University robotics labs need a six-legged, servo-driven walking robot with a gripper, for courses in gait and handling. Students programme it, drop it and wear it out. The lab owns the robots and pays for repairs, so a worn joint must be replaceable at a bench with hand drivers.

The labs already stock AX-12 bus servos, and every joint must use them. Each is 32 × 50 × 40 mm and 55 g, with 1.5 N m at stall (0.3 N m steady), 354°/s at 12 V and 1.5 A at stall. It has M2 flange holes at 8 mm pitch, four M2 holes on a 16 mm circle in the horn, and 3 A plugs. The labs' chargers and leads suit 11.1 V packs with XT60 plugs.

The robot works indoors on dry, level floors with loose cables. It fetches a sealed drink can, 61 mm in diameter and 131 mm high, that stands free on the floor. Students aim badly, so the gripper must forgive a poor approach. One switch must make all drives dead.

The maker is a small sheet-metal shop with hand assembly. It stocks sheet in half-millimetre steps and can spend little on special tools.

| Need | Target or limit |
|---|---|
| Volume | 100 a year |
| Selling price with servos | about €2,000 |
| Special tools, all parts together | €1,000 at most |
| Mass, ready to walk | 2.6 kg at most |
| Length with gripper held out; width walking | 700 mm; 400 mm at most |
| Payload | full can, 0.37 kg |
| Gripper opening | at least 150 mm |
| Walking speed | at least 80 mm/s |
| Cables to step over | 15 mm |
| Walking time per charge, at 60 W | 0.3 h |
| Replacing any servo | 30 minutes at most |

# The design

**What the servo allows**

1. *Load case.* I budget 2.3 kg for the robot. With a full can that is 2.67 kg, or 26.2 N. Three feet stand at a time, and the middle one is alone on its side, so it carries about half: 13.1 N. The steady rating of 0.3 N m then allows a lever of 23 mm between foot and lift axis. This governs the stance.

2. *Three axes per leg.* Two would save six servos, about 0.33 kg. But a front foot on a straight track moves from 14 to 54 mm ahead of its hip, 78 mm outside it. Its distance from the hip changes from 79 to 95 mm, and a two-axis leg would scrub those 16 mm. So each leg has swing, lift and knee.

3. *Feet close under the body.* The lift axis is 68.5 mm from the swing axis. The middle foot gets at most 91.3 mm from the swing axis, a lever of 22.8 mm: 13.1 N × 22.8 mm = 0.30 N m. Feet 40 mm outside the lift axes would need 0.52 N m and overheat the servos. The knee needs up to about 0.28 N m. The swing axis carries no weight; accelerating the robot at 1 m/s² takes under 0.1 N m.

**A body that passes a 400 mm gap**

4. *Two rows of hips, 159 mm apart.* A hexagonal body with the same spacing puts its hips on a 159 mm radius and its feet on about 243 mm, over 420 mm across either way. With two rows 85 mm apart the robot walks about 350 mm wide, and feet on one side stay at least 129 mm apart.

5. *Two decks, 70 mm apart.* A leg puts 13.1 N × 91 mm = 1.2 N m into its hip. Between two decks this becomes 17 N in the plane of each; a single plate would have to bend. The gap also leaves 7 mm between a hip fork's cheek and the deck's lip, where the leg's lead passes. Three bulkheads carry two swing servos each, and two end walls close the ends of the body.

**One family of brackets**

6. *Folded 5052 aluminium, 1.5 mm.* The €1,000 for tools rules out moulds and press dies for this many shapes, while laser and brake need none. The sheet parts weigh about 0.75 kg. In steel they would weigh 2.2 kg, taking the robot to 3.8 kg and the lift servos far past their rating.

7. *A common joint.* Where two webs are screwed together, it is by four M2 on a 16 mm square. Twenty identical side brackets hold servos by their flanges. Twelve straight forks form hips and thigh roots; seven angled forks serve the knees and neck, and two jaw forks the gripper. One of two joined webs carries pressed-in nuts, since its back is out of reach once a servo is in.

8. *Forks held at both ends.* On the horn alone, the 1.2 N m would tilt the servo's output bearing. An acetal bush on the servo's back carries the second cheek, 42.5 mm away, so each end sees 28 N. If the foot's whole load bent one cheek at its window: 13.1 N × 22 mm / 6 mm³ = 48 MPa, against a yield of about 190 MPa. A drop isn't covered: its height must be agreed, then the forks and horns worked out.

**Taking a can that stands free**

9. *Two driven jaws.* One moving finger against one fixed in its gripping position would open about 120 mm and push the can aside. Two jaws, each turning 70°, open about 215 mm. At the can their blades lie 27.5° to the centre line, so they push it back toward the jaw forks. Friction of 0.5 would hold it up to 26.6°, so the margin is thin and the draw is to be tested; if the can sticks, the blades need a steeper angle. With poor aim one jaw pushes first, 85 mm up; above a floor friction of 0.27 the can, on its 23 mm foot radius, would topple, so the blades must sit lower.

10. *Grip.* With friction of 0.5, three times the can's weight needs 10.9 N per finger. At a 54 mm lever that is 0.59 N m per jaw, twice the steady rating. At 0.3 N m the grip still holds 1.5 times the weight.

11. *Neck.* Lifting takes 3.63 N × 127 mm = 0.46 N m for the can and about 0.14 N m for the head: 0.60 N m, 40% of stall. That is for a second only. The head then turns upright, where I estimate 0.2 N m. The can lies on its side there, so it must be sealed.

**Power, leads and stop**

12. *Eleven chains.* Two stalled servos draw 3 A, the limit of a plug, so 21 servos need eleven chains. They hang on two switched rails of 15 and 16.5 A at stall. The main switch carries only logic current; opening it turns both rails off.

13. *Battery at the rear, against the head's weight.* A 2.2 Ah pack holds 24.4 Wh, and 60 W for 0.3 h takes 18 Wh. It slides out to the left for charging, under a board on 40 mm standoffs.

14. *Hip leads.* Each passes over a rubber-guarded lip and slides in a side-entry saddle, with 20 mm left loose for the swing. It can be renewed with the leg in place.

**Making**
- Decks, walls, brackets and forks: 1.5 mm sheet, laser cut, folded with a 1.5 mm inner radius, anodised. Small parts are tumbled; the long decks have their edges broken with a chamfer mill.
- Feet: 1 mm sheet, four folds. Fingers: 2 mm, two shallow folds.
- Grip strips: cut from 2 mm rubber. Battery pad: cut foam. Idler bushes: turned acetal.
- Controller board: FR4, etched and soldered.
- Bought: servos, battery, switch, connectors, rubber tips, standoffs, saddles, guards, fasteners.

**Assembly and service**
1. Address and centre each servo; press the nuts into brackets, forks, walls and bulkheads.
2. Build feet, shins, thighs and hips, then hang two legs on each bulkhead.
3. Build the gripper on the front wall and the switch into the rear wall.
4. Stick the lip guards and saddles on the lower deck. Screw each group to it, and lay each pair's hip leads in their saddles before the next is fetched.
5. Fit board and plugs, close the upper deck, slide in the battery and strap it.

A leg comes off at the four flange screws and one plug of its lift servo. A swing servo comes out with its bulkhead: first the upper deck comes off, at sixteen screws, then the bulkhead, at four in the lower deck. Eight leads through the middle bulkhead must first be unplugged and drawn out.

**Check against the brief**

| Target | Verdict |
|---|---|
| 100 a year | not shown: no process needs a larger batch, but assembly hours are to be worked out |
| €2,000 | not costed; shared brackets and identical servos serve it |
| €1,000 of tools | not costed; laser, brake and lathe work needs none, but the feet, 27 mm deep and 8 mm wide inside, need a forming bar and the grip strips a cutting die |
| 2.6 kg | met by estimate, 2.3 kg; to be weighed |
| 700 × 400 mm | met: about 635 × 350 mm |
| 0.37 kg can | lift and carry with the head upright to be tested; missed for holding it out level, where the neck bears about 0.13 kg for long; ask the labs if upright is enough |
| Opening 150 mm | met: about 215 mm |
| 80 mm/s | to be tested; 20 mm per 0.2 s beat gives 100 mm/s, with the fastest knee at about 225°/s; both to be worked out again for feet that lift first |
| 15 mm cables | missed in this gait: feet rise 20 mm at mid-stroke, but pass 15 mm only for the middle quarter; they must lift before they swing |
| 0.3 h | to be tested; 18 of 24.4 Wh |
| 30-minute repair | to be tested; the swing servos are the slow case |
| One-switch stop | to be tested; the board's circuit isn't in the model yet |

Still open: the lift servos have no steady reserve with a full can, so more than 2.3 kg calls for a shorter stride. The robot sinks when its power goes, having no brakes; the labs haven't yet said if they can take that. With the head upright and a full can, I estimate that the centre of mass stays only 21 mm inside the feet, to be worked out again from weighed parts. There are 288 M2 screws to drive by hand, the price of building with almost no special tools.

design.py (build123d, millimetres) builds the pieces and their assembly, and ends with product, the parts list, where each made piece names the folder of its shop programs. Its other words: bodies: what moves as one, the first standing still; joins: how the copies of a body hold; joints: a tree, each at 0 in the pose drawn; flexible: thin and springy; cables: drawn only; order: each copy with the way it comes from, and how far; show: about six seconds of the product at work; beside: lies by the product; prop: only held or worked on; carries: the load of its use; yearly: how many are made in a year; spec: the ratings, loads, sizes and flows of such a product; drives: what moves each axis; tools: tool points with their payload; balances: it walks, flies, swims or balances. Part 1 of 2:

FILE: design.py
"""Six-legged walker with a pincer gripper: 21 AX-12 bus servos joined by folded aluminium brackets."""
import math
from collections import defaultdict

from build123d import *


# Sheet
SHEET = 1.5
BEND_R = 1.5
FOLD = BEND_R + SHEET  # from a web's outer face to the flat of its flange
CORNER_R = 1
M2_HOLE, M3_HOLE, CLINCH_HOLE = 2.2, 3.4, 4.2
SQUARE = 16  # every web is screwed to the next by four M2 on this square
M2_CLINCH_HOLE, M2_CLINCH_D, M2_CLINCH_SHANK = 3.6, 4.1, 0.8  # one of the two webs carries miniature self-clinching nuts

# AX-12 servo: output along z at the origin, horn up, tail toward -x
SERVO_NOSE = 11.5
BODY_TAIL, BODY_W, BODY_R = 33.5, 25, 4
FLANGE_W, FLANGE_SPAN, FLANGE_T, LUG_H, LUG_W = 32, 32, 2, 5, 6.2
FLANGE_ROW, FLANGE_FIRST, FLANGE_PITCH, TAIL_ROW = 13.5, 6.5, 8, 36
PANEL_Z, PANEL_W, PANEL_TAIL = 18.5, 20.4, 32.7
COVER_R, PANEL_R = 0.8, 1  # blends round both covers, and on their raised fields
BOSS_D, BOSS_Z = 12, 19.5
HORN_D, HORN_Z, HORN_T, HORN_PCD, HORN_SEAT = 22, 20.5, 4.2, 16, 18
SHAFT_D, SHAFT_END = 8, 7
SOCKET_X, SOCKET_Y = -17.5, 4.9
CASE_SCREWS = [(x, y) for x in (8.8, -29.5) for y in (9.7, -9.7)]
CASE_SCREW_SEAT, CASE_SCREW_SINK, CASE_SCREW_L = 14.5, 4.8, 6
RIB_X, RIB_W, RIB_H = -21, 1.2, 0.6  # across the back and down its sides, behind the sockets
MARK = 0.6  # notches in horn and case, in line at the middle of the 300 degrees that the servo senses
NUT_AF, NUT_H = 4, 1.6  # ISO 4032 M2
PLUG_W, PLUG_T, PLUG_H, PLUG_KEY = 8.4, 3.9, 8, 0.6  # three-pole bus plug
PLUG_PITCH = 2.5

# Side bracket: a low channel on four holes of a servo's flanges
BRACKET_W, BRACKET_DEPTH, BRACKET_HOLE = 24, 8, 5.5
BRACKET_R = 2.5  # the flanges' corners stand 0.9 off the turning horn
BRACKET_PLAY = 0.3  # takes the scatter of two bends; the screws draw the flanges in
BRACKET_SPAN = FLANGE_SPAN + BRACKET_PLAY + 2 * SHEET
TAIL_FACE = TAIL_ROW + BRACKET_HOLE  # from a servo's axis to the web of a bracket on its tail
SIDE_FACE = FLANGE_ROW + BRACKET_HOLE  # the same, on its side
SIDE_AT = FLANGE_FIRST + SQUARE / 2
HEAD_HOLE = SIDE_FACE - SQUARE / 2  # the head bracket takes the inner tail hole of each jaw servo
HEAD_BRACKET_W = 29

# Forks: the servo's axis along z at the origin, web toward +x
FORK_W, FORK_SPAN = 24, 2 * (HORN_Z + SHEET)
STRAIGHT_REACH = 27
ANGLED_REACH, ANGLED_OFFSET, ANGLED_SHOULDER, ANGLED_CLOCK = 25, 15.5, 19, 45
PIVOT_HOLE = 8
WINDOW_L, WINDOW_W, WINDOW_AT = 4.6, 8, 6.9
SPARE_AT, JAW_SPARE = 11, (10.5, 13.7)
BUSH_D, CAP_D, CAP_T, CAP_BORE, CAP_SINK = 7.8, 10.5, 3, 6, 2
CAP_PLAY = 0.5  # the idler cheek floats, so that a wide fork does not bind
BUSH_EDGE = 0.4
BUSH_L = FORK_SPAN / 2 + CAP_PLAY - BOSS_Z

# Chassis: x forward, y to the left, origin midway between the decks
DECK_L, DECK_W, DECK_NOSE, NOSE_R = 408, 86, 53, 6
LIP_L, LIP_H, LIP_R = 384, 7.5, 1.5
DECK_GAP = 70
BIG_HOLE, BIG_HOLE_X = 26, 93
SMALL_HOLE, SMALL_HOLE_X, SMALL_HOLE_Y = 11, (41.5, 144), 28.5
HIP_PITCH, HIP_Y = 159, 42.5
SIDES = {"right": -1, "left": 1}
STATIONS = {"front": (HIP_PITCH, 1), "middle": (0, -1), "rear": (-HIP_PITCH, -1)}  # x of the hips, and the side their bulkhead is on
TAB_L, TAB_HOLE = 12.5, 6.5
BULKHEAD_W, BULKHEAD_SCREWS = 80, (-34.5, -20.5, 20.5, 34.5)
CABLE_WAY_W, CABLE_WAY_H, CABLE_WAY_R, CABLE_WAY_Z = 15, 36, 3, 10.5
WALL_W, WALL_SCREWS = 52, (-18.5, 18.5)
WALL_HOLE, WALL_HOLE_Z = 9.5, 16
WALL_SLOT_L, WALL_SLOT_W, WALL_SLOT_AT = 18, 3, 23.5

# Foot
FOOT_SHEET, FOOT_H, FOOT_W, FOOT_TOP, FOOT_TOE = 1, 27, 10, 23, 11
FOOT_SLOT_L, FOOT_SLOT_W, FOOT_SLOT_Z = 12, 4, 12
TIP_D, TIP_R, TIP_BALL = 11, 4.5, 3.5
TIP_THREAD = 5

# Finger: along x from the middle of the jaw fork's web
FINGER_T = 2  # also its inner bend radius
FINGER_HEEL, FINGER_ROOT, FINGER_ROOT_W = 12, 29, 24
FINGER_W, FINGER_DROP, FINGER_SLOPE = 20, 14, (15, 28)
FINGER_RUNS, FINGER_TURNS = (44, 41, 18), (-19, 15)
FINGER_R, FINGER_THROAT_R = 3, 12
STRIP_T, STRIP_W, STRIP_RUNS = 2, 18, (39, 16)

# Electrics
BOARD_L, BOARD_W, BOARD_T, BOARD_R, BOARD_AT = 110, 58, 2, 2, (-86.5, 11)  # it stands over the battery
BOARD_HOLES = [(x, y) for x in (-51, 51) for y in (-3, 24)]
PORT_FIRST, PORT_PITCH, PORT_Y = 42, -8.4, -3  # the eleven bus ports
PORT_WALL, PORT_T, PORT_H, PORT_FLOOR = 0.75, 4.9, 6, 1
BATTERY_PORT_X, SWITCH_PORT = 7, (-50, 11)
XT60_W, XT60_T, XT60_KEY, XT60_WALL, XT60_PITCH, XT60_HOLE = 15.6, 8.2, 2.5, 0.8, 7.2, 2.7
XT60_L, XT60_PINS, XT60_NOSE, XT60_GRIP = 18.3, 16.4, 7.5, 8  # the socket's length and its pins, from its mouth; the plug's two ends
BATTERY, BATTERY_AT = (84, 35, 27), (BOARD_AT[0], 22.5)
PAD_L, PAD_W, PAD_T = 80, 24, LIP_H - SHEET  # level with the lip, so that the battery slides out sideways
STRAP_W, STRAP_T = 16, 1
SWITCH_Z = -3
LEAD_D, LEAD_W = 1.6, 4.8  # the flat bus lead, three cores of 0.34 mm2
POWER_D, SWITCH_WIRE_D = 3.6, 1.6  # silicone wire of 2.5 mm2; wire of 0.5 mm2
CABLE_BEND = 3.75  # radius, in thicknesses
GUARD_T, GUARD_GRIP = 0.8, 2  # edge strip in the cable ways, and on the lip under each hip
LIP_GUARD_L, LIP_GUARD_OUT = 28, 8
SADDLE_BASE, SADDLE_H, SADDLE_EYE, SADDLE_WALL, SADDLE_W = (8, 10, 1.5), 10, 6, 1, 3
SADDLE_GAP, SADDLE_FLARE, SADDLE_TONGUE = 1, 40, 1  # its mouth springs 0.6 to pass a lead lying flat; angle and length of the lead-in
SADDLE_IN, SADDLE_OUT = 24, 13  # from a swing axis, inboard and away from the bulkhead: the mouth stands clear of the servo, in the open bay
FED = {"front": -1, "middle": 1, "rear": 1}  # the side of the swing servo that the board feeds; it passes the bus on to the other
TIE_W, TIE_T, TIE_HEAD = 2.5, 1, (4.7, 5, 3.6)
TIE_X, TIE_Y = STRAIGHT_REACH - WINDOW_AT, (FORK_W + WINDOW_W) / 4  # on the bar beside a straight fork's window
RECEPTACLE, TAB_T = (4.5, 9, 22), 0.8  # for a 6.3 x 0.8 tab

ROCKER_SWITCH_L = 31  # rim length, in front of the panel
ROCKER_SWITCH_W = 25  # rim width
ROCKER_SWITCH_RIM = 2.2  # rim thickness
ROCKER_SWITCH_CUT_L = 28.5  # cut-out length
ROCKER_SWITCH_CUT_W = 22  # cut-out width
ROCKER_SWITCH_PANEL_MIN = 0.8  # thinnest panel
ROCKER_SWITCH_PANEL_MAX = 3  # thickest panel
ROCKER_SWITCH_DEPTH = 17  # body depth behind the panel's front, without the tabs
ROCKER_SWITCH_TILT = 8  # tilt of the rocker to either side
ROCKER_SWITCH_TAB_W = 6.3  # width of the push-on tabs
ROCKER_SWITCH_TAB_L = 9  # length of the tabs
ROCKER_SWITCH_TABS = [[0, 0], [10, 0]]  # tabs' places, x and y
HEXAGON_STANDOFF_M = 3  # thread, major diameter
HEXAGON_STANDOFF_L = 40  # length
HEXAGON_STANDOFF_AF = 5.5  # width across flats
HEXAGON_STANDOFF_DEPTH = 8  # thread depth from each end

# The drink can that the gripper works on
CAN_D, CAN_H, CAN_RIM = 61, 131, 52
CAN_PANEL, CAN_PANEL_AT, CAN_BEAD, CAN_RIVET = (13, 9), 9, 1, 3  # half-axes and place of the tear panel, the bead round it, the ring pull's rivet
CAN_AT = (360.5, 1)
CAN_SEAT = 92  # from the head's web to the middle of a can that the fingers have drawn in against the jaw forks

# Stance and gait
RIDE_H, ROLL, PITCH = 119.3, 1.5, 0.5
LEGS = {("right", "front"): (-2, 2), ("right", "middle"): (-1, 10), ("right", "rear"): (0, 7),
        ("left", "front"): (-4, -12), ("left", "middle"): (-1, -6), ("left", "rear"): (0, -3)}  # swing about z; shin outward from plumb
NECK_DOWN, JAW_OPEN = 20, 55
NECK_AT_CAN, GRIP = 16, 63.5
NECK_CARRY = NECK_DOWN + 90  # head upright: the load lies in the forks, close to the neck's axis
STRIDE, STEP_H, BEAT = 40, 20, 0.2  # mm, mm, seconds
TRACKS = {"front": (34, 78), "middle": (24, 80), "rear": (10, 84)}  # middle of each foot's stroke, ahead of its hip and outside it
COXA = STRAIGHT_REACH + TAIL_FACE
THIGH = (STRAIGHT_REACH + ANGLED_REACH, -ANGLED_OFFSET)
SHIN = TAIL_FACE + FOOT_H + TIP_BALL

UP = (Align.CENTER, Align.CENTER, Align.MIN)
DOWN = (Align.CENTER, Align.CENTER, Align.MAX)
BOTH = (1, -1)
SQUARE_HOLES = [(a * SQUARE / 2, b * SQUARE / 2) for a in BOTH for b in BOTH]


# ---------------------------------------------------------------- sketches

def channel(span, depth):
    """Section of a folded channel: the web's outer face on x = 0, flanges toward +x, span over their outer faces."""
    with BuildSketch() as section:
        with Locations((depth, 0)):
            RectangleRounded(2 * depth, span, FOLD)
            RectangleRounded(2 * (depth - SHEET), span - 2 * SHEET, BEND_R, mode=Mode.SUBTRACT)
        Rectangle(2 * depth, span, mode=Mode.INTERSECT)
    return section.sketch


def folded(start, heading, runs, turns, thickness, radius):
    """Section of a folded strip, along its middle line: flat runs, with a bend between each two."""
    at, ahead = Vector(start), Vector(1, 0).rotate(Axis.Z, heading)
    with BuildSketch() as section:
        with BuildLine():
            for run, turn in zip(runs, (*turns, 0)):
                at = Line(at, at + ahead * run) @ 1
                if turn:
                    at = JernArc(at, ahead, radius + thickness / 2, turn) @ 1
                    ahead = ahead.rotate(Axis.Z, turn)
        trace(line_width=thickness)
    return section.sketch


def cheek(reach, offset, spares):
    """A fork's cheek up to the outer face of its web, with pivot hole, horn holes, window and spare holes."""
    half, root = FORK_W / 2, reach - FOLD
    with BuildSketch() as outline:
        Circle(half)
        if offset:
            corners = [Vector(root, offset - half), Vector(reach - ANGLED_SHOULDER, offset + half)]
            touch = [c.normalized().rotate(Axis.Z, k * math.degrees(math.acos(half / c.length))) * half for c, k in zip(corners, (-1, 1))]
            Polygon((0, 0), touch[0], corners[0], (reach, offset - half), (reach, offset + half), corners[1], touch[1], align=None)
        else:
            Rectangle(reach, FORK_W, align=(Align.MIN, Align.CENTER))
        Circle(PIVOT_HOLE / 2, mode=Mode.SUBTRACT)
        with PolarLocations(HORN_PCD / 2, 4, ANGLED_CLOCK if offset else 0):
            Circle(M2_HOLE / 2, mode=Mode.SUBTRACT)
        with Locations((reach - WINDOW_AT, offset)):
            RectangleRounded(WINDOW_L, WINDOW_W, CORNER_R / 2, mode=Mode.SUBTRACT)
        for spare in spares:
            with Locations(spare):
                Circle(M2_HOLE / 2, mode=Mode.SUBTRACT)
    return outline.sketch


def deck_plan(more_holes):
    """A deck seen from above, with its openings and screw holes."""
    flat = DECK_W / 2 - FOLD
    side = [(DECK_L / 2, DECK_NOSE / 2), (LIP_L / 2, flat), (LIP_L / 2, DECK_W / 2)]
    half = [(x, -y) for x, y in side[::-1]] + side
    with BuildSketch() as plan:
        Polygon(*half, *[(-x, -y) for x, y in half], align=None)
        ends = plan.vertices().group_by(Axis.X)
        fillet(ends[0] + ends[-1], NOSE_R)
        with GridLocations(2 * BIG_HOLE_X, 0, 2, 1):
            Circle(BIG_HOLE / 2, mode=Mode.SUBTRACT)
        for x in SMALL_HOLE_X:
            with GridLocations(2 * x, 2 * SMALL_HOLE_Y, 2, 2):
                Circle(SMALL_HOLE / 2, mode=Mode.SUBTRACT)
        with Locations(*DECK_SCREWS, *more_holes):
            Circle(M3_HOLE / 2, mode=Mode.SUBTRACT)
    return plan.sketch


def bulkhead_openings():
    """Across and up: the holes for two side brackets, and the cable way."""
    with BuildSketch() as openings:
        with GridLocations(2 * (HIP_Y - SIDE_AT), 0, 2, 1), Locations(*SQUARE_HOLES):
            Circle(M2_HOLE / 2)
        with Locations((0, CABLE_WAY_Z)):
            RectangleRounded(CABLE_WAY_W, CABLE_WAY_H, CABLE_WAY_R)
    return openings.sketch


def front_wall_openings():
    """Across and up: the holes for the neck, and a round hole and two slanted slots for accessories."""
    with BuildSketch() as openings:
        with Locations(*SQUARE_HOLES):
            Circle(M2_HOLE / 2)
        with Locations((0, WALL_HOLE_Z)):
            Circle(WALL_HOLE / 2)
        with PolarLocations(WALL_SLOT_AT, 2, -45):
            SlotOverall(WALL_SLOT_L, WALL_SLOT_W)
    return openings.sketch


def rear_wall_openings():
    """Across and up: the panel cut-out of the rocker switch"""
    with BuildSketch() as openings:
        with Locations((0, SWITCH_Z)):
            Rectangle(ROCKER_SWITCH_CUT_W, ROCKER_SWITCH_CUT_L)
    return openings.sketch


def finger_side(tip):
    """A finger seen from the side: the root that is screwed on, and the blade that drops below it."""
    root, top, low = FINGER_ROOT_W / 2, FINGER_W / 2 - FINGER_DROP, -FINGER_W / 2 - FINGER_DROP
    with BuildSketch() as side:
        Polygon((-FINGER_HEEL, -root), (FINGER_SLOPE[0], -root), (FINGER_SLOPE[1], low), (tip, low), (tip, top), (FINGER_ROOT, top), (FINGER_ROOT, root), (-FINGER_HEEL, root), align=None)
        throat = (FINGER_SLOPE[0], -root)
        fillet(side.vertices().sort_by_distance(throat)[1:], FINGER_R)
        fillet(side.vertices().sort_by_distance(throat)[0], FINGER_THROAT_R)
        with Locations(*SQUARE_HOLES):
            Circle(M2_HOLE / 2, mode=Mode.SUBTRACT)
    return side.sketch


DECK_SCREWS = [(x + k * (SIDE_FACE + TAB_HOLE), y) for x, k in STATIONS.values() for y in BULKHEAD_SCREWS]
DECK_SCREWS += [(k * (DECK_L / 2 - TAB_HOLE), y) for k in BOTH for y in WALL_SCREWS]
STANDOFFS = [(BOARD_AT[0] + x, BOARD_AT[1] + y) for x, y in BOARD_HOLES]
BOARD_SCREWS = [(x, -y) for x, y in STANDOFFS]  # the same, seen from below
STRAIGHT = (STRAIGHT_REACH, 0, [(STRAIGHT_REACH - SPARE_AT, k * SQUARE / 2) for k in BOTH], M2_HOLE)
ANGLED = (ANGLED_REACH, ANGLED_OFFSET, [], M2_CLINCH_HOLE)
JAW = (ANGLED_REACH, ANGLED_OFFSET, [JAW_SPARE], M2_CLINCH_HOLE)
FOOT_FOLD = 2 * FOOT_SHEET
FOOT_RUNS = [(BRACKET_W - FOOT_W) / 2 - FOOT_SHEET, FOOT_H - 2 * FOOT_FOLD, FOOT_W - 2 * FOOT_FOLD]
FOOT_RUNS += FOOT_RUNS[1::-1]
FOOT_TURNS = (-90, 90, 90, -90)


# ---------------------------------------------------------------- made pieces

def deck(more_holes):
    """Outer face on z = 0, a stiffening lip folded toward the other deck along each side."""
    with BuildPart() as part:
        with BuildSketch(Plane((0, 0, 0), x_dir=(0, 0, -1), z_dir=(1, 0, 0))):
            add(channel(DECK_W, LIP_H))
        extrude(amount=DECK_L / 2, both=True)
        extrude(deck_plan(more_holes), amount=LIP_H, dir=(0, 0, -1), mode=Mode.INTERSECT)
        fillet(part.edges().filter_by(Axis.Y).group_by(Axis.Z)[0], LIP_R)
    return part.part


def make_upper_deck():
    return deck([])


def make_lower_deck():
    return deck(BOARD_SCREWS)  # four holes for the board


def tray(span, depth, width, openings, hole_at, hole_ys, hole_d, corner=CORNER_R):
    """A channel with its web's outer face on x = 0, openings in the web, and a row of holes through both flanges."""
    with BuildPart() as part:
        with BuildSketch(Plane.XZ):
            add(channel(span, depth))
        extrude(amount=width / 2, both=True)
        fillet(part.edges().filter_by(Axis.Z).group_by(Axis.X)[-1], corner)
        with BuildSketch(Plane.YZ):
            add(openings)
        extrude(amount=SHEET, mode=Mode.SUBTRACT)
        with Locations(*[(hole_at, y) for y in hole_ys]):
            Cylinder(hole_d / 2, span, mode=Mode.SUBTRACT)
    return part.part


def square_holes(d=M2_HOLE):
    with BuildSketch() as holes:
        with Locations(*SQUARE_HOLES):
            Circle(d / 2)
    return holes.sketch


def make_bulkhead():
    return tray(DECK_GAP, TAB_L, BULKHEAD_W, bulkhead_openings(), TAB_HOLE, BULKHEAD_SCREWS, CLINCH_HOLE)


def make_front_wall():
    return tray(DECK_GAP, TAB_L, WALL_W, front_wall_openings(), TAB_HOLE, WALL_SCREWS, CLINCH_HOLE)


def make_rear_wall():
    return tray(DECK_GAP, TAB_L, WALL_W, rear_wall_openings(), TAB_HOLE, WALL_SCREWS, CLINCH_HOLE)


def make_side_bracket():
    """Fits the flange holes of an AX-12, 16 apart, on its side or its tail."""
    return tray(BRACKET_SPAN, BRACKET_DEPTH, BRACKET_W, square_holes(M2_CLINCH_HOLE), BRACKET_HOLE, (-SQUARE / 2, SQUARE / 2), M2_HOLE, BRACKET_R)


def make_spine_bracket():
    """A side bracket without nuts, which lies back to back with one between the jaw servos."""
    return tray(BRACKET_SPAN, BRACKET_DEPTH, BRACKET_W, square_holes(), BRACKET_HOLE, (-SQUARE / 2, SQUARE / 2), M2_HOLE, BRACKET_R)


def make_head_bracket():
    return tray(BRACKET_SPAN, BRACKET_DEPTH, HEAD_BRACKET_W, square_holes(), BRACKET_HOLE, (-HEAD_HOLE, HEAD_HOLE), M2_HOLE)


def fork(reach, offset, spares, web_hole):
    """Spans an AX-12 from its horn (4 x M2 on a 16 circle) to its idler bush; both cheeks are alike, so it serves left and right."""
    with BuildPart() as part:
        with BuildSketch(Plane((reach, 0, 0), x_dir=(-1, 0, 0), z_dir=(0, 1, 0))):
            add(channel(FORK_SPAN, reach + FORK_W))
        extrude(amount=offset + FORK_W, both=True)
        extrude(cheek(reach, offset, spares), amount=FORK_SPAN, both=True, mode=Mode.INTERSECT)
        with BuildSketch(Plane.YZ.offset(reach)):
            with Locations((offset, 0)):
                add(square_holes(web_hole))
        extrude(amount=-SHEET, mode=Mode.SUBTRACT)
    return part.part


def make_straight_fork():
    return fork(*STRAIGHT)


def make_angled_fork():
    return fork(*ANGLED)


def make_jaw_fork():
    return fork(*JAW)


def make_foot():
    """A tapered stirrup: its two flanges lie under z = 0, the rubber tip is screwed to its sole."""
    top, toe = FOOT_TOP / 2, FOOT_TOE / 2
    side = [(toe, -FOOT_H), (toe, FOOT_FOLD - FOOT_H), (top, -FOOT_FOLD), (top, 0)]
    with BuildPart() as part:
        with BuildSketch(Plane.YZ):
            add(folded((-BRACKET_W / 2, -FOOT_SHEET / 2), 0, FOOT_RUNS, FOOT_TURNS, FOOT_SHEET, FOOT_SHEET))
        extrude(amount=top, both=True)
        with BuildSketch(Plane.XZ):
            Polygon(*side, *[(-x, z) for x, z in side[::-1]], align=None)
            with Locations((0, -FOOT_SLOT_Z)):
                SlotOverall(FOOT_SLOT_L, FOOT_SLOT_W, rotation=90, mode=Mode.SUBTRACT)
        extrude(amount=BRACKET_W, both=True, mode=Mode.INTERSECT)
        extrude(square_holes(), amount=FOOT_SHEET, dir=(0, 0, -1), mode=Mode.SUBTRACT)
        with Locations((0, 0, -FOOT_H)):
            Cylinder(M3_HOLE / 2, FOOT_SHEET, align=UP, mode=Mode.SUBTRACT)
    return part.part


def make_left_finger():
    """Its root lies on y = 0; the blade turns in, then runs on nearly straight."""
    with BuildPart() as part:
        extrude(folded((-FINGER_HEEL, FINGER_T / 2), 0, FINGER_RUNS, FINGER_TURNS, FINGER_T, FINGER_T), amount=2 * FINGER_W, both=True)
        with BuildSketch(Plane.XZ):
            add(finger_side(sum(FINGER_RUNS)))
        extrude(amount=2 * FINGER_W, both=True, mode=Mode.INTERSECT)
        fillet([e for e in part.faces().sort_by(Axis.X)[-1].edges() if e.length < 2 * FINGER_T], FINGER_R)
    return part.part


def make_right_finger():
    with BuildPart() as part:
        add(make_left_finger())
        mirror(about=Plane.XZ, mode=Mode.REPLACE)
    return part.part


def make_grip_strip():
    """Self-adhesive rubber that follows the blade round its outer bend; it starts at the origin, with its glued face on y = 0."""
    with BuildPart() as part:
        extrude(folded((0, -STRIP_T / 2), 0, STRIP_RUNS, FINGER_TURNS[1:], STRIP_T, 2 * FINGER_T), amount=STRIP_W / 2, both=True)
    return part.part


def make_idler_bush():
    """Seats on the servo's back boss at z = 0; the fork's cheek turns on its barrel, under the cap."""
    top = BUSH_L + CAP_T
    with BuildPart() as part:
        Cylinder(BUSH_D / 2, BUSH_L, align=UP)
        with Locations((0, 0, BUSH_L)):
            Cylinder(CAP_D / 2, CAP_T, align=UP)
        ends = part.edges().filter_by(GeomType.CIRCLE).sort_by(Axis.Z)
        chamfer([ends[0], ends[-1]], BUSH_EDGE)
        with Locations((0, 0, top)):
            CounterBoreHole(M3_HOLE / 2, CAP_BORE / 2, CAP_SINK)
    return part.part


def make_battery_pad():
    """Self-adhesive foam under the battery"""
    with BuildPart() as part:
        with BuildSketch():
            RectangleRounded(PAD_L, PAD_W, CORNER_R)
        extrude(amount=PAD_T)
    return part.part


def make_controller_board():
    """Controller, radio, fuses, rail switches and bus hub"""
    with BuildPart() as part:
        with BuildSketch():
            RectangleRounded(BOARD_L, BOARD_W, BOARD_R)
            with Locations(*BOARD_HOLES):
                Circle(3.2 / 2, mode=Mode.SUBTRACT)
            with Locations((BATTERY_PORT_X, BOARD_W / 2 - XT60_PINS)), GridLocations(XT60_PITCH, 0, 2, 1):
                Circle(XT60_HOLE / 2, mode=Mode.SUBTRACT)
        extrude(amount=BOARD_T)
    return part.part


# ---------------------------------------------------------------- bought pieces

def make_servo_case():
    face, middle = FLANGE_SPAN / 2, (SERVO_NOSE - BODY_TAIL) / 2
    lugs = [Pos(-FLANGE_FIRST - i * FLANGE_PITCH, k * FLANGE_ROW) * Rot(0, 0, 90 * k) for i in range(4) for k in BOTH]
    lugs += [Pos(-TAIL_ROW, k * SQUARE / 2) * Rot(0, 0, 180) for k in BOTH]
    rim = FLANGE_W / 2 - FLANGE_ROW
    with BuildPart() as case:
        with BuildSketch() as body:
            with Locations((middle, 0)):
                Rectangle(SERVO_NOSE + BODY_TAIL, BODY_W)
            fillet(body.vertices().group_by(Axis.X)[-1], BODY_R)
        extrude(amount=face)
        fillet(case.edges().group_by(Axis.Z)[-1], COVER_R)
        with BuildSketch(Plane.XY.offset(face - LUG_H)):  # seam of the cover
            add(body.sketch)
            offset(body.sketch, -0.3, mode=Mode.SUBTRACT)
        extrude(amount=-0.4, mode=Mode.SUBTRACT)
        with BuildSketch(Plane.XY.offset(face)):  # flanges
            with Locations((-FLANGE_FIRST - 1.5 * FLANGE_PITCH, 0)):
                Rectangle(3 * FLANGE_PITCH, FLANGE_W - 2)
            with Locations((-TAIL_ROW, 0)):
                Rectangle(2 * rim, SQUARE)
        extrude(amount=-FLANGE_T)
        with BuildSketch(Plane.XY.offset(face)):  # a lug round each nut pocket
            with Locations(*lugs):
                Polygon((-rim, -LUG_W / 2), (rim - 0.8, -LUG_W / 2), (rim, 0.8 - LUG_W / 2), (rim, LUG_W / 2 - 0.8), (rim - 0.8, LUG_W / 2), (-rim, LUG_W / 2), align=None)
        extrude(amount=-LUG_H)
        with Locations((0, 0, face - FLANGE_T)), Locations(*lugs):
            with Locations((0.3, 0)):
                Box(2 * rim + 0.4, NUT_AF + 0.1, NUT_H + 0.1, align=DOWN, mode=Mode.SUBTRACT)
        with Locations((0, 0, face)), Locations(*lugs):
            Cylinder(M2_HOLE / 2, LUG_H, align=DOWN, mode=Mode.SUBTRACT)
        mirror(about=Plane.XY)
        with BuildSketch(Plane.XY.offset(face)):  # raised panel beside the horn
            Rectangle(PANEL_TAIL, PANEL_W, align=(Align.MAX, Align.CENTER))
            Circle(HORN_D / 2 + 1, mode=Mode.SUBTRACT)
        extrude(amount=PANEL_Z - face)
        fillet(case.edges().group_by(Axis.Z)[-1].filter_by(GeomType.LINE), PANEL_R)
        with BuildSketch(Plane.XY.offset(-face)) as back:  # raised back
            with Locations((SERVO_NOSE - 2, 0)):
                Rectangle(PANEL_TAIL + SERVO_NOSE - 2, PANEL_W, align=(Align.MAX, Align.CENTER))
            chamfer(back.vertices().group_by(Axis.X)[-1], 4.5)
        extrude(amount=face - PANEL_Z)
        fillet(case.edges().group_by(Axis.Z)[0], PANEL_R)
        Cylinder(BOSS_D / 2, BOSS_Z, align=DOWN)
        with Locations((RIB_X, 0, -face)):
            Box(RIB_W, PANEL_W + 2 * RIB_H, PANEL_Z - face + RIB_H, align=DOWN)
        with Locations((SERVO_NOSE, 0, face)):
            Box(2 * MARK, MARK, LUG_H, mode=Mode.SUBTRACT)
        with Locations((-22, 0, PANEL_Z), (-26.5, 0, -PANEL_Z)):  # label fields
            Box(7, 14, 0.6, mode=Mode.SUBTRACT)
        with Locations((0, 0, -PANEL_Z)), Locations(*[(SOCKET_X, k * SOCKET_Y) for k in BOTH]):
            add(make_bus_plug().moved(Pos(0, 0, PANEL_Z - BOSS_Z)), mode=Mode.SUBTRACT)
        with Locations((0, 0, CASE_SCREW_SEAT)), Locations(*CASE_SCREWS):  # seats of the case screws, sunk in the corners
            Cylinder(CASE_SCREW_SINK / 2, PANEL_Z - CASE_SCREW_SEAT, align=UP, mode=Mode.SUBTRACT)
            Cylinder(2 / 2, CASE_SCREW_L + 1, align=DOWN, mode=Mode.SUBTRACT)
        with Locations((0, 0, SHAFT_END)):
            Cylinder(SHAFT_D / 2 + 0.05, face, align=UP, mode=Mode.SUBTRACT)
        with Locations((0, 0, -BOSS_Z)):
            Cylinder(3 / 2, 9, align=UP, mode=Mode.SUBTRACT)
    return case.part


def make_servo_horn():
    """The horn on its output shaft, with its mark toward +x."""
    with BuildPart() as horn:
        with Locations((0, 0, HORN_Z)):
            Cylinder(HORN_D / 2, HORN_T, align=DOWN)
        chamfer(horn.edges().sort_by(Axis.Z)[-1], 0.4)
        with Locations((0, 0, SHAFT_END)):
            Cylinder(SHAFT_D / 2, HORN_Z - SHAFT_END, align=UP)
        with Locations((0, 0, HORN_Z)):
            CounterBoreHole(3 / 2, 3.5, HORN_Z - HORN_SEAT, 11)
            with PolarLocations(HORN_PCD / 2, 4):
                Hole(2 / 2, HORN_T)
        with Locations((HORN_D / 2, 0, HORN_Z)):
            Box(2 * MARK, MARK, HORN_T, align=DOWN, mode=Mode.SUBTRACT)
    return horn.part


def keyed_plug(width):
    """Molex 5264: the lead leaves at z = 0, the contacts point up."""
    with BuildPart() as plug:
        Box(PLUG_T, width, PLUG_H, align=UP)
        with Locations((PLUG_T / 2, 0)):
            Box(2 * PLUG_KEY, width / 3, PLUG_H, align=UP)
    return plug.part


def keyed_port(width):
    """Molex 5267: the upright board socket for that plug."""
    with BuildPart() as port:
        Box(PORT_T, width + 2 * PORT_WALL, PORT_H, align=UP)
        with Locations((0, 0, PORT_FLOOR)):
            add(keyed_plug(width), mode=Mode.SUBTRACT)
    return port.part


def make_bus_plug():
    return keyed_plug(PLUG_W)


def make_bus_port():
    return keyed_port(PLUG_W)


def make_switch_plug():
    return keyed_plug(PLUG_W - PLUG_PITCH)


def make_switch_port():
    return keyed_port(PLUG_W - PLUG_PITCH)


def xt60(wall):
    """Section of an XT60 power plug, keyed by the clipped corners at its minus pole."""
    with BuildSketch() as section:
        Rectangle(XT60_W - 2 * wall, XT60_T - 2 * wall)
        chamfer(section.vertices().group_by(Axis.X)[0], XT60_KEY - wall / 2)
    return section.sketch


def make_xt60_male():
    """XT60PW-M, which lies on the board; its mouth is on z = 0."""
    with BuildPart() as half:
        extrude(xt60(0), amount=-XT60_L)
        extrude(xt60(XT60_WALL), amount=-XT60_NOSE, mode=Mode.SUBTRACT)
    return half.part


def make_xt60_female():
    with BuildPart() as half:
        extrude(xt60(0), amount=XT60_GRIP)
        extrude(xt60(XT60_WALL), amount=-XT60_NOSE)
    return half.part


def pan_screw(d, length):
    """ISO 7045."""
    head, high = {2: (4, 1.6), 3: (5.6, 2.4)}[d]
    with BuildPart() as screw:
        with BuildSketch(Plane.XZ):
            Polygon((0, -length), (0.38 * d, -length), (d / 2, 0.12 * d - length), (d / 2, 0), (head / 2, 0), (head / 2, 0.45 * high), (0.29 * head, high), (0, high), align=None)
        revolve(axis=Axis.Z)
        with BuildSketch(Plane.XY.offset(high)):
            Rectangle(head / 2, d / 5)
            Rectangle(d / 5, head / 2)
        extrude(amount=-high / 2, mode=Mode.SUBTRACT)
    return screw.part


def make_m2_nut():
    with BuildPart() as nut:
        with BuildSketch():
            RegularPolygon(NUT_AF / 2, 6, major_radius=False)
            Circle(2 / 2, mode=Mode.SUBTRACT)
        extrude(amount=NUT_H)
    return nut.part


def make_hexagon_standoff_standoff():
    up = (Align.CENTER, Align.CENTER, Align.MIN)
    with BuildPart() as standoff:
        Cylinder(0.59 * HEXAGON_STANDOFF_AF, HEXAGON_STANDOFF_L, align=up)
        chamfer(standoff.edges().filter_by(GeomType.CIRCLE), 0.08 * HEXAGON_STANDOFF_AF)  # turned ends, which cut the hexagon's corners
        with BuildSketch():
            RegularPolygon(HEXAGON_STANDOFF_AF / 2, 6, major_radius=False, rotation=30)
        extrude(amount=HEXAGON_STANDOFF_L, mode=Mode.INTERSECT)
        with Locations((0, 0, 0), (0, 0, HEXAGON_STANDOFF_L - HEXAGON_STANDOFF_DEPTH)):
            Cylinder(HEXAGON_STANDOFF_M / 2, HEXAGON_STANDOFF_DEPTH, align=up, mode=Mode.SUBTRACT)  # threads, at their major diameter
    return standoff.part


def make_clinch_nut():
    with BuildPart() as nut:
        Cylinder(6.3 / 2, 1.5, align=UP)
        Cylinder(CLINCH_HOLE / 2, 0.9, align=DOWN)
        Cylinder(3 / 2, 4, mode=Mode.SUBTRACT)
    return nut.part


def make_m2_clinch_nut():
    with BuildPart() as nut:
        Cylinder(M2_CLINCH_D / 2, NUT_H, align=UP)
        Cylinder(M2_CLINCH_HOLE / 2, M2_CLINCH_SHANK, align=DOWN)
        Cylinder(2 / 2, 2 * NUT_H, mode=Mode.SUBTRACT)
    return nut.part


def make_rubber_tip():
    """Bumper bonded to a steel plate with a tapped boss; the plate bears on z = 0."""
    flank = Vector(TIP_R, 0).rotate(Axis.Z, -25) - Vector(0, TIP_BALL)
    with BuildPart() as tip:
        with BuildSketch(Plane.XZ):
            with BuildLine():
                Polyline(flank, (TIP_D / 2, -1.5), (TIP_D / 2, 0), (0, 0), (0, -TIP_BALL - TIP_R))
                RadiusArc((0, -TIP_BALL - TIP_R), flank, -TIP_R)
            make_face()
        revolve(axis=Axis.Z)
        Cylinder(3 / 2, TIP_THREAD, align=DOWN, mode=Mode.SUBTRACT)
    return tip.part


def make_battery():
    with BuildPart() as pack:
        Box(*BATTERY, align=UP)
        fillet(pack.edges().filter_by(Axis.X), 2)
    return pack.part


def make_battery_strap():
    """Round the battery and the lower deck's left lip, through the deck's rear opening; the deck's top is z = 0."""
    near, far, top = BATTERY_AT[1] - BATTERY[1] / 2, BATTERY_AT[1] + BATTERY[1] / 2, PAD_T + BATTERY[2]
    with BuildPart() as strap:
        with BuildSketch(Plane.YZ):
            inside = Polygon((near, -SHEET), (DECK_W / 2, -SHEET), (DECK_W / 2, LIP_H - SHEET), (far, top), (near, top), align=None)
            offset(amount=STRAP_T)
            add(inside, mode=Mode.SUBTRACT)
        extrude(amount=STRAP_W / 2, both=True)
    return strap.part


def make_edge_guard():
    """Rubber channel round a cable way, on a web that lies from z = 0 up"""
    with BuildSketch() as opening:
        RectangleRounded(CABLE_WAY_H, CABLE_WAY_W, CABLE_WAY_R)
    with BuildPart() as guard:
        with BuildSketch(Plane.XY.offset(-GUARD_T)):
            offset(opening.sketch, GUARD_GRIP)
            offset(opening.sketch, -GUARD_T, mode=Mode.SUBTRACT)
        extrude(amount=SHEET + 2 * GUARD_T)
        with BuildSketch():
            offset(opening.sketch, 2 * GUARD_GRIP)
            add(opening.sketch, mode=Mode.SUBTRACT)
        extrude(amount=SHEET, mode=Mode.SUBTRACT)
    return guard.part


def make_lip_guard():
    """The same channel on the edge of the lower deck's lip, which is z = 0"""
    with BuildPart() as guard:
        with BuildSketch(Plane.YZ):
            with Locations((0, GUARD_T)):
                Rectangle(SHEET + 2 * GUARD_T, GUARD_GRIP + GUARD_T, align=(Align.CENTER, Align.MAX))
            Rectangle(SHEET, GUARD_GRIP, align=(Align.CENTER, Align.MAX), mode=Mode.SUBTRACT)
        extrude(amount=LIP_GUARD_L / 2, both=True)
        fillet(guard.edges().filter_by(Axis.X).group_by(Axis.Z)[-1], GUARD_T)
    return guard.part


def make_cable_saddle():
    """Side-entry saddle, stuck on z = 0. A lead lying flat is pushed in from +y, between the shelf and the flared lip;
    it then rises behind the lip, where a pull cannot bring it out, and slides along x in the eye"""
    half, side = SADDLE_EYE / 2, SADDLE_EYE - 2 * SADDLE_WALL
    mouth, lip = half + 4 * SADDLE_WALL, side - SADDLE_WALL - SADDLE_GAP
    runs, turns = (mouth + side / 2, side, side, lip, SADDLE_TONGUE), (-90, -90, -90, 90 + SADDLE_FLARE)  # shelf, back, roof, lip, tongue
    with BuildPart() as saddle:
        Box(*SADDLE_BASE, align=UP)
        with BuildSketch(Plane.YZ):
            Rectangle(2 * SADDLE_WALL, SADDLE_H - half, align=(Align.CENTER, Align.MIN))
            add(folded((mouth, SADDLE_H - half - SADDLE_WALL / 2), 180, runs, turns, SADDLE_WALL, SADDLE_WALL))
        extrude(amount=SADDLE_W / 2, both=True)
    return saddle.part


def make_cable_tie():
    """Round a lead and the bar beside a fork's window; the cheek's outer face is z = 0"""
    bar, lead = (FORK_W - WINDOW_W) / 4, LEAD_W / 2
    with BuildPart() as tie:
        with BuildSketch(Plane.YZ):
            inside = Polygon((bar, 0), (bar, SHEET), (-bar, SHEET), (-bar, 0), (-lead, -LEAD_D), (lead, -LEAD_D), align=None)
            offset(amount=TIE_T)
            add(inside, mode=Mode.SUBTRACT)
        extrude(amount=TIE_W / 2, both=True)
        with Locations((0, 0, -LEAD_D - TIE_T / 2)):
            Box(*TIE_HEAD, align=DOWN)
    return tie.part


def make_receptacle():
    """Insulated push-on receptacle: its mouth is on z = 0, its wire leaves toward -z"""
    with BuildPart() as receptacle:
        Box(*RECEPTACLE, align=DOWN)
        fillet(receptacle.edges().filter_by(Axis.Z), 1)
        Box(TAB_T, ROCKER_SWITCH_TAB_W, ROCKER_SWITCH_TAB_L, align=DOWN, mode=Mode.SUBTRACT)
    return receptacle.part


def make_rocker_switch_housing():
    with BuildPart() as housing:
        with Locations((0, 0, ROCKER_SWITCH_RIM / 2)):
            Box(ROCKER_SWITCH_L, ROCKER_SWITCH_W, ROCKER_SWITCH_RIM)
        fillet(housing.edges().filter_by(Axis.Z), 1)
        chamfer(housing.faces().sort_by(Axis.Z)[-1].edges(), 0.5)
        with Locations((0, 0, -ROCKER_SWITCH_DEPTH / 2)):
            Box(ROCKER_SWITCH_CUT_L - 0.3, ROCKER_SWITCH_CUT_W - 0.3, ROCKER_SWITCH_DEPTH)
        with BuildSketch(Plane.XZ):  # snap wedges at both ends; their slopes take every panel thickness
            end = ROCKER_SWITCH_CUT_L / 2 - 0.2
            Polygon((end, -ROCKER_SWITCH_PANEL_MIN), (end + 0.75, -ROCKER_SWITCH_PANEL_MAX - 0.4), (end, -ROCKER_SWITCH_DEPTH * 0.65), align=None)
            mirror(about=Plane.YZ)
        extrude(amount=ROCKER_SWITCH_CUT_W * 0.22, both=True)
        with Locations((0, 0, -2.5 - ROCKER_SWITCH_L / 10)):  # well for the rocker
            Box(ROCKER_SWITCH_CUT_L - 2.3, ROCKER_SWITCH_CUT_W - 1.7, ROCKER_SWITCH_L, align=(Align.CENTER, Align.CENTER, Align.MIN), mode=Mode.SUBTRACT)
        with Locations(Location((0, 0, ROCKER_SWITCH_RIM / 2), (90, 0, 0))):
            Cylinder(0.65, ROCKER_SWITCH_CUT_W - 0.8, mode=Mode.SUBTRACT)  # the rocker's pivots snap in here
        with Locations(*[(x, y, -ROCKER_SWITCH_DEPTH - ROCKER_SWITCH_TAB_L / 2) for x, y in ROCKER_SWITCH_TABS]):
            Box(0.8, ROCKER_SWITCH_TAB_W, ROCKER_SWITCH_TAB_L)
        with Locations(*[Location((x, y, -ROCKER_SWITCH_DEPTH - ROCKER_SWITCH_TAB_L * 0.6), (0, 90, 0)) for x, y in ROCKER_SWITCH_TABS]):
            Cylinder(ROCKER_SWITCH_TAB_W / 7, 2, mode=Mode.SUBTRACT)
    return housing.part


def make_rocker_switch_rocker():
    r, slope = ROCKER_SWITCH_CUT_L / 2 - 1.3, math.tan(math.radians(ROCKER_SWITCH_TILT))
    top = ROCKER_SWITCH_RIM / 2 + 0.3  # height of the V's bottom above the pivot
    with BuildPart() as level:
        with BuildSketch(Plane.XZ):
            Circle(r)
            Polygon((0, top), (r, top + r * slope), (r, -2), (-r, -2), (-r, top + r * slope), align=None, mode=Mode.INTERSECT)
        extrude(amount=ROCKER_SWITCH_CUT_W / 2 - 1, both=True)
        with Locations(Location((0, 0, 0), (90, 0, 0))):
            Cylinder(0.6, ROCKER_SWITCH_CUT_W - 0.9)
        with BuildSketch(Plane(Location((0.55 * r, 0, top + 0.55 * r * slope), (0, -ROCKER_SWITCH_TILT, 0)))):
            Rectangle(r * 0.4, 0.6)  # I: on
        extrude(amount=-0.2, mode=Mode.SUBTRACT)
        with BuildSketch(Plane(Location((-0.55 * r, 0, top + 0.55 * r * slope), (0, ROCKER_SWITCH_TILT, 0)))):
            Circle(r * 0.2)  # O: off
            Circle(r * 0.2 - 0.5, mode=Mode.SUBTRACT)
        extrude(amount=-0.2, mode=Mode.SUBTRACT)
    with BuildPart() as rocker:
        with Locations(Location((0, 0, ROCKER_SWITCH_RIM / 2), (0, -ROCKER_SWITCH_TILT, 0))):
            add(level.part)
    return rocker.part


def make_can():
    body, rim, lid = CAN_D / 2, CAN_RIM / 2, CAN_H - 5
    with BuildPart() as can:
        with BuildSketch(Plane.XZ):
            Polygon((0, 9), (body - 11, 4), (body - 9, 0), (body - 7, 0), (body, 7), (body, CAN_H - 15), (rim - 1, CAN_H - 4), (rim, CAN_H - 3), (rim, CAN_H),
                    (rim - 1.5, CAN_H), (rim - 2.5, lid - 2), (rim - 4, lid - 2), (rim - 5, lid), (0, lid), align=None)
        revolve(axis=Axis.Z)
        with BuildSketch(Plane.XY.offset(lid)):  # bead round the tear panel
            with Locations((0, CAN_PANEL_AT)):
                Ellipse(*CAN_PANEL)
                Ellipse(*[r - CAN_BEAD for r in CAN_PANEL], mode=Mode.SUBTRACT)
        extrude(amount=CAN_BEAD / 2)
        with BuildSketch(Plane.XY.offset(lid)):  # ring pull
            with Locations((0, -4)):
                RectangleRounded(14, 24, 5)
            with Locations((0, -10)):
                SlotOverall(10, 7, mode=Mode.SUBTRACT)
        extrude(amount=1)
        with BuildSketch(Plane.XY.offset(lid + 1)):  # the slot that it hinges by, round its rivet
            Circle(CAN_RIVET + CAN_BEAD)
            Circle(CAN_RIVET, mode=Mode.SUBTRACT)
            Rectangle(3 * CAN_RIVET, 2 * CAN_RIVET, align=(Align.CENTER, Align.MIN), mode=Mode.SUBTRACT)
        extrude(amount=-1, mode=Mode.SUBTRACT)
        with Locations((0, 0, lid + 1)):
            Cylinder(CAN_RIVET / 2, CAN_BEAD / 2, align=UP)
    return can.part


# ---------------------------------------------------------------- where every copy stands, and how it goes in

places, bodies = defaultdict(list), defaultdict(list, chassis=[])
joins, joints, drives, cables = [], [], [], []
FLIP = Rot(180, 0, 0)
TO_X = Rot(0, 90, 0)  # turns z onto x
CHASSIS = Pos(0, 0, RIDE_H) * Rot(ROLL, -PITCH, 0)


def put(piece, place, body):
    """Stands a copy of the piece there, and gives its name."""
    places[piece].append(place)
    bodies[body].append(f"{piece}-{len(places[piece])}")
    return bodies[body][-1]


def spot(frame, x=0, y=0, z=0):
    return [round(v, 3) for v in (frame * Pos(x, y, z)).position]


def way(frame, x=0, y=0, z=0):
    return [round(v, 6) for v in (frame * Pos(x, y, z)).position - frame.position]


def step(copies, frame=None, travel=30, **toward):
    copies = [copies] if isinstance(copies, str) else copies
    return {"put": copies, "from": way(frame, **toward), "travel": travel} if frame else {"put": copies}


def group(name, steps, frame=None, travel=60, **toward):
    return [{"group": name, "steps": steps}, step("@" + name, frame, travel, **toward)]


def web_of(bracket):
    """The outer face of a bracket's web, with z pointing away from its flanges."""
    return bracket * TO_X.inverse()


def fork_web(fork_at):
    """The same on an angled fork."""
    return fork_at * Pos(ANGLED_REACH, ANGLED_OFFSET, 0) * TO_X


def nutted(piece, place, web, body):
    """A bracket or fork, and the four M2 nuts that are clinched into its web from inside."""
    carrier = put(piece, place, body)
    nuts = [put("Clinch nut M2", web * Pos(x, y, -SHEET) * FLIP, body) for x, y in SQUARE_HOLES]
    joins.extend([nut, carrier, "press"] for nut in nuts)
    return [step(carrier), step(nuts, web, 5, z=-1)]


def screwed(web, body, thickness=SHEET, screw="Screw M2x6"):
    """Four M2 screws into those nuts, through the sheet that lies on the web."""
    return step([put(screw, web * Pos(x, y, thickness), body) for x, y in SQUARE_HOLES], web, 10, z=1)


def walled(name, bracket):
    """A side bracket on a bulkhead or wall."""
    web = web_of(bracket)
    return [*group(f"{name} bracket", nutted("Side bracket", bracket, web, "chassis"), bracket, 30, x=1), screwed(web, "chassis")]


def on_tail(servo):
    return servo * Pos(-TAIL_FACE, 0, 0)


def on_side(servo, k):
    return servo * Pos(-SIDE_AT, k * SIDE_FACE, 0) * Rot(0, 0, -90 * k)


def flange_nuts(bracket, body, ys=(-SQUARE / 2, SQUARE / 2)):
    """The nuts that slide into a servo's pockets before that bracket goes on."""
    seats = [bracket * turn * Pos(BRACKET_HOLE, k * y, FLANGE_SPAN / 2 - FLANGE_T - NUT_H) for turn, k in ((Pos(), 1), (FLIP, -1)) for y in ys]
    return step([put("Nut M2", seat, body) for seat in seats], bracket, 8, x=-1)


def flange_screws(bracket, body, ys=(-SQUARE / 2, SQUARE / 2)):
    return [step([put("Screw M2x6", side * Pos(BRACKET_HOLE, y, BRACKET_SPAN / 2), body) for y in ys], side, 10, z=1) for side in (bracket, bracket * FLIP)]


def axis(name, servo, fork_at, clock, on, moves, sense, limits, case_turns=False):
    """One servo with its joint and drive. Gives the steps that put the servo in, and those that fix its fork.
    With the two marks in line, the fork goes on in whichever of its four ways is nearest the middle of the joint's range."""
    toward = (servo.inverse() * fork_at * Pos(1, 0, 0)).position
    holes = math.degrees(math.atan2(toward.Y, toward.X)) + clock
    to_middle = (-sense if case_turns else sense) * sum(limits) / 2
    horn = servo * Rot(0, 0, holes - 90 * round((holes + to_middle) / 90))
    unit = [put("Servo case", servo, on), put("Servo horn", horn, moves)]
    case_screws = [put("Case screw", servo * Pos(x, y, CASE_SCREW_SEAT), on) for x, y in CASE_SCREWS]  # they come fitted, as the horn's screw does
    inner, outer, by = (moves, on, unit[::-1]) if case_turns else (on, moves, unit)
    joints.append({"name": name, "type": "hinge", "on": inner, "moves": outer, "at": spot(servo), "axis": way(servo, z=sense), "range": [round(v) for v in limits]})
    drives.append({"joint": name, "by": by, "rated": 0.3, "peak": 1.5, "speed": 354, "brake": False})  # at 12 V; an eighth less on a pack that is nearly flat
    back = servo * FLIP * Pos(0, 0, BOSS_Z)
    screws = [horn * Rot(0, 0, 90 * i) * Pos(HORN_PCD / 2, 0, FORK_SPAN / 2) for i in range(4)]
    return ([step(unit), step([*case_screws, put("Screw M3x6", horn * Pos(0, 0, HORN_SEAT), moves)], servo, 12, z=1)],
            [step([put("Screw M2x5", s, moves) for s in screws], servo, 10, z=1),
             step(put("Idler bush", back, on), back, 8, z=1),
             step(put("Screw M3x10", back * Pos(0, 0, BUSH_L + CAP_T - CAP_SINK), on), back, 15, z=1)])


def case_of(servo):
    return f"Servo case-{[id(p) for p in places['Servo case']].index(id(servo)) + 1}"


def plugged(servo, k, body, steps):
    """A bus plug in one of a servo's two sockets."""
    mouth = servo * Pos(SOCKET_X, k * SOCKET_Y, -BOSS_Z)
    joins.append([plug := put("Bus plug", mouth, body), case_of(servo), "press"])  # held by its contacts and a friction catch
    steps.append(step(plug, mouth, 9, z=-1))


def stuck(piece, place, on):
    """A self-adhesive piece on the chassis, pressed on from its own +z."""
    joins.append([copy := put(piece, place, "chassis"), on, "glue"])
    return step(copy, place, 20, z=1)


def bends(body, frame, corners, d=LEAD_D):
    """Points of a cable that runs from corner to corner, round a bend at each."""
    corners = [Vector(c) for c in corners]
    legs = [(b - a).normalized() for a, b in zip(corners, corners[1:])]
    points = [(corners[0], legs[0])]
    for corner, into, out in zip(corners[1:], legs, legs[1:]):
        lead = CABLE_BEND * d * math.tan(math.radians(into.get_angle(out)) / 2)
        points += [(corner - into * lead, into), (corner + out * lead, out)]
    points.append((corners[-1], legs[-1]))
    apart = [(p, v) for (p, v), (q, _) in zip(points[1:-1], points) if (p - q).length > 1 and (p - corners[-1]).length > 1]
    return [[body, spot(frame, *p), way(frame, *v)] for p, v in [points[0], *apart, points[-1]]]


def cable(*stretches, d=LEAD_D, finish="black rubber"):
    cables.append({"d": d, "finish": finish, "through": [p for stretch in stretches for p in stretch]})


def tied(fork, frame, y, body):
    """A cable tie on a straight fork's idler cheek, which is toward the frame's -z"""
    joins.append([tie := put("Cable tie", frame * Pos(TIE_X, y, -FORK_SPAN / 2), body), fork, "tie"])
    return {"put": [tie], "in_place": "tied"}


LOOP = 29  # from a servo's middle plane to the leads that pass behind its idler cap
ON_CHEEK = (FORK_SPAN + LEAD_D) / 2  # the same, under a tie
HIP_LEAD = DECK_GAP / 2 - SADDLE_H  # the same, where a lead passes beside a hip's idler cap, midway between the cheek and the guarded lip
drawn, over_hip = {}, {}  # each leg's swing servo and its three angles; the lead of its lift servo, from the saddle on

def leg(side_name, station):
    """One leg on its swing servo. Gives the steps that hang it on the bulkhead."""
    name, side, (x, wall) = f"{side_name} {station}", SIDES[side_name], STATIONS[station]
    hip, thigh, shin = (f"{name} {link}" for link in ("hip", "thigh", "shin"))
    swing, lean = LEGS[side_name, station]
    swing_servo = CHASSIS * Pos(x, side * HIP_Y, 0) * Rot(0, 0, 90 * side)
    hip_fork = swing_servo * Rot(0, 0, swing)
    plane = hip_fork * Pos(COXA, 0, 0) * Rot(90, 0, 0)  # x outward, y up, at the lift axis
    forward = Pos() if side > 0 else FLIP  # all horns face forward

    # The thigh drops until the tip stands on the floor.
    rise = Vector(way(plane, x=1)[2], way(plane, y=1)[2])
    fall = plane.position.Z + rise.dot(Vector(0, -SHIN).rotate(Axis.Z, lean)) - TIP_R
    drop = math.degrees(math.asin(fall / rise.length / math.hypot(*THIGH)) + math.atan2(rise.X, rise.Y) + math.atan2(THIGH[1], THIGH[0]))

    lift_servo, lift_fork = plane * forward, plane * Rot(0, 0, -drop)
    knee = lift_fork * Pos(*THIGH)
    knee_servo, knee_fork = knee * Rot(0, 0, drop + 90 + lean) * forward, knee * Rot(0, 180, 0)
    mount, hip_bracket, foot_bracket = on_side(swing_servo, -side * wall), on_tail(lift_servo), on_tail(knee_servo)
    foot = foot_bracket * TO_X
    bent = 90 - drop - lean  # the knee, from straight
    drawn[side_name, station] = swing_servo, swing, drop, bent

    swing_in, swing_fixed = axis(f"{name} swing", swing_servo, hip_fork, 0, "chassis", hip, -side, (-45 + side * swing, 45 + side * swing))
    lift_in, lift_fixed = axis(f"{name} lift", lift_servo, lift_fork, 0, hip, thigh, side, (drop - 85, drop + 85))
    knee_in, knee_fixed = axis(f"{name} knee", knee_servo, knee_fork, ANGLED_CLOCK, shin, thigh, side, (bent - 130, bent + 60), case_turns=True)

    sole, foot_web, hip_web, thigh_web = foot * Pos(0, 0, -FOOT_H), web_of(foot_bracket), web_of(hip_bracket), fork_web(knee_fork)
    stirrup = [step(put("Foot", foot, shin)), step(put("Rubber tip", sole, shin), sole, 10, z=-1), step(put("Screw M3x5", sole * Pos(0, 0, FOOT_SHEET), shin), sole, z=1)]
    foot_steps = [*nutted("Side bracket", foot_bracket, foot_web, shin), *group(f"{name} stirrup", stirrup, foot, 30, z=-1), screwed(foot_web, shin, FOOT_SHEET, "Screw M2x5")]
    shin_steps = [*knee_in, flange_nuts(foot_bracket, shin), *group(f"{name} foot", foot_steps, foot_bracket, 20, x=-1), *flange_screws(foot_bracket, shin)]
    thigh_steps = [*nutted("Angled fork", knee_fork, thigh_web, thigh), step(thigh_root := put("Straight fork", lift_fork, thigh), thigh_web, z=1), screwed(thigh_web, thigh)]
    hip_steps = [*nutted("Side bracket", hip_bracket, hip_web, hip), step(hip_root := put("Straight fork", hip_fork, hip), hip_web, z=1), screwed(hip_web, hip)]
    leg_steps = [*lift_in, flange_nuts(hip_bracket, hip), *group(hip, hip_steps, hip_bracket, 20, x=-1), *flange_screws(hip_bracket, hip),
                 *group(thigh, thigh_steps, lift_fork, 40, x=1), *lift_fixed, *group(shin, shin_steps, knee_fork, 45, x=-1), *knee_fixed]
    servo_steps = [*group(f"{name} swing servo", [*swing_in, flange_nuts(mount, "chassis")], mount, 20, x=1), *flange_screws(mount, "chassis")]

    # Leads: to the lift servo under the hip, and from there to the knee along the back of the thigh
    hang_steps = [*group(f"{name} leg", leg_steps, hip_fork, 45, x=1), *swing_fixed]
    plugged(swing_servo, side, "chassis", hang_steps)  # the rear sockets join the two swing servos
    if side == FED[station]:
        plugged(swing_servo, -side, "chassis", hang_steps)
    for servo, socket, body in ((lift_servo, -side, hip), (lift_servo, side, hip), (knee_servo, side, shin)):  # the knee's cheek sweeps its other socket
        plugged(servo, socket, body, hang_steps)
    y, bar = side * SOCKET_Y, side * TIE_Y
    bay = side * wall  # the hip's lead passes the idler cap on the side away from the bulkhead, and is tied there
    hang_steps += [tied(hip_root, hip_fork, bay * TIE_Y, hip), tied(thigh_root, lift_fork * forward, -bar, thigh)]
    before, behind = TIE_X - 3.5, TIE_X + 6
    under_hip = [(3, bay * 9.5, -HIP_LEAD), (9, bay * 9, -HIP_LEAD), (before, bay * TIE_Y, -ON_CHEEK), (behind, bay * TIE_Y, -ON_CHEEK),
                 (38, side * LOOP, -ON_CHEEK), (COXA + SOCKET_X, side * LOOP, -SOCKET_Y), (COXA + SOCKET_X, side * BOSS_Z, -SOCKET_Y)]
    over_hip[side_name, station] = bends(hip, hip_fork, under_hip)
    along_thigh = [(8, -side * 2, -LOOP), (before, -bar, -ON_CHEEK), (behind, -bar, -ON_CHEEK), (35, -bar, -LOOP), (38, -bar - side, -LOOP)]
    cable(bends(hip, lift_servo, [(SOCKET_X, y, -BOSS_Z), (SOCKET_X, y, -LOOP), (-9, y, -LOOP)]),
          bends(thigh, lift_fork * forward, along_thigh),
          bends(shin, knee_servo, [(-11, side * 4, -LOOP), (SOCKET_X, y, -LOOP), (SOCKET_X, y, -BOSS_Z)]))
    return walled(f"{name} swing", mount), servo_steps, hang_steps


def clinched(piece, frame, ys):
    """A wall or bulkhead with the nuts that are pressed into its flanges."""
    wall = put(piece, frame, "chassis")
    steps = [step(wall)]
    for side in (frame, frame * FLIP):
        nuts = [put("Clinch nut", side * Pos(TAB_HOLE, y, SHEET - DECK_GAP / 2), "chassis") for y in ys]
        joins.extend([nut, wall, "press"] for nut in nuts)
        steps.append(step(nuts, side, 5, z=1))
    return steps


def facing(x, k):
    """A frame across the chassis at x, with its own x pointing forward (k = 1) or back."""
    return CHASSIS * Pos(x, 0, 0) * Rot(0, 0, 90 - 90 * k)


def deck_screws(face, x=None):
    """The screws through a deck: all, or those of the wall or bulkhead whose flange lies at x."""
    return step([put("Deck screw", face * Pos(a, b), "chassis") for a, b in DECK_SCREWS if x in (None, a)], face, 10, z=1)


# The lower deck, with a guard on its lip and a saddle for the lead of each hip. Both lie on the side away from the bulkhead, and the saddle opens that way.
FLOOR = CHASSIS * Pos(0, 0, -DECK_GAP / 2)  # top of the lower deck
UNDER = FLOOR * Pos(0, 0, -SHEET) * FLIP
ROOF = CHASSIS * Pos(0, 0, DECK_GAP / 2 + SHEET)
order = [step(lower_deck := put("Lower deck", UNDER, "chassis"))]
for x, wall in STATIONS.values():
    for k in BOTH:
        order += [stuck("Lip guard", FLOOR * Pos(x - wall * LIP_GUARD_OUT, k * (DECK_W - SHEET) / 2, LIP_H - SHEET), lower_deck),
                  stuck("Cable saddle", FLOOR * Pos(x - wall * SADDLE_OUT, k * (HIP_Y - SADDLE_IN)) * Rot(0, 0, 90 * wall), lower_deck)]

# Legs, two to a bulkhead. One hand holds each group on the deck until the other has screwed it down.
# Only then are its two hip leads laid over the lip and pushed into their saddles from the open bay; they come out the same way, with the legs in place.
for station, (x, wall) in STATIONS.items():
    web = facing(x + wall * SIDE_FACE, wall)
    steps = clinched("Bulkhead", web, BULKHEAD_SCREWS)
    joins.append([guard := put("Edge guard", web * Pos(0, 0, CABLE_WAY_Z) * TO_X, "chassis"), steps[0]["put"][0], "snap"])
    steps.append(step(guard, web, 10, x=1))
    pair = [leg(side, station) for side in SIDES]
    steps += [s for stage in zip(*pair) for one in stage for s in one]
    order += [*group(f"{station} legs", steps, CHASSIS, 170, z=1), deck_screws(UNDER, x + wall * (SIDE_FACE + TAB_HOLE))]

# Neck and gripper
NECK_X = DECK_L / 2 + TAIL_FACE
neck_servo = CHASSIS * Pos(NECK_X, 0, 0) * Rot(-90, 0, 0)
neck_fork, neck_bracket = neck_servo * Rot(0, 0, NECK_DOWN), on_tail(neck_servo)
HEAD = neck_fork * Pos(ANGLED_REACH, ANGLED_OFFSET, 0) * Rot(90, 0, 0)  # x forward, z up, on the neck fork's web
neck_in, neck_fixed = axis("neck", neck_servo, neck_fork, ANGLED_CLOCK, "chassis", "head", -1, (NECK_DOWN - 50, NECK_CARRY))
spine = {k: on_side(HEAD * Pos(TAIL_FACE, k * SIDE_FACE, 0), -k) for k in BOTH}
web = web_of(spine[1])
head_steps = [*nutted("Side bracket", spine[1], web, "head"), step(put("Spine bracket", spine[-1], "head"), web, z=1), screwed(web, "head")]
jaw_steps, jaw_servos = [], {}
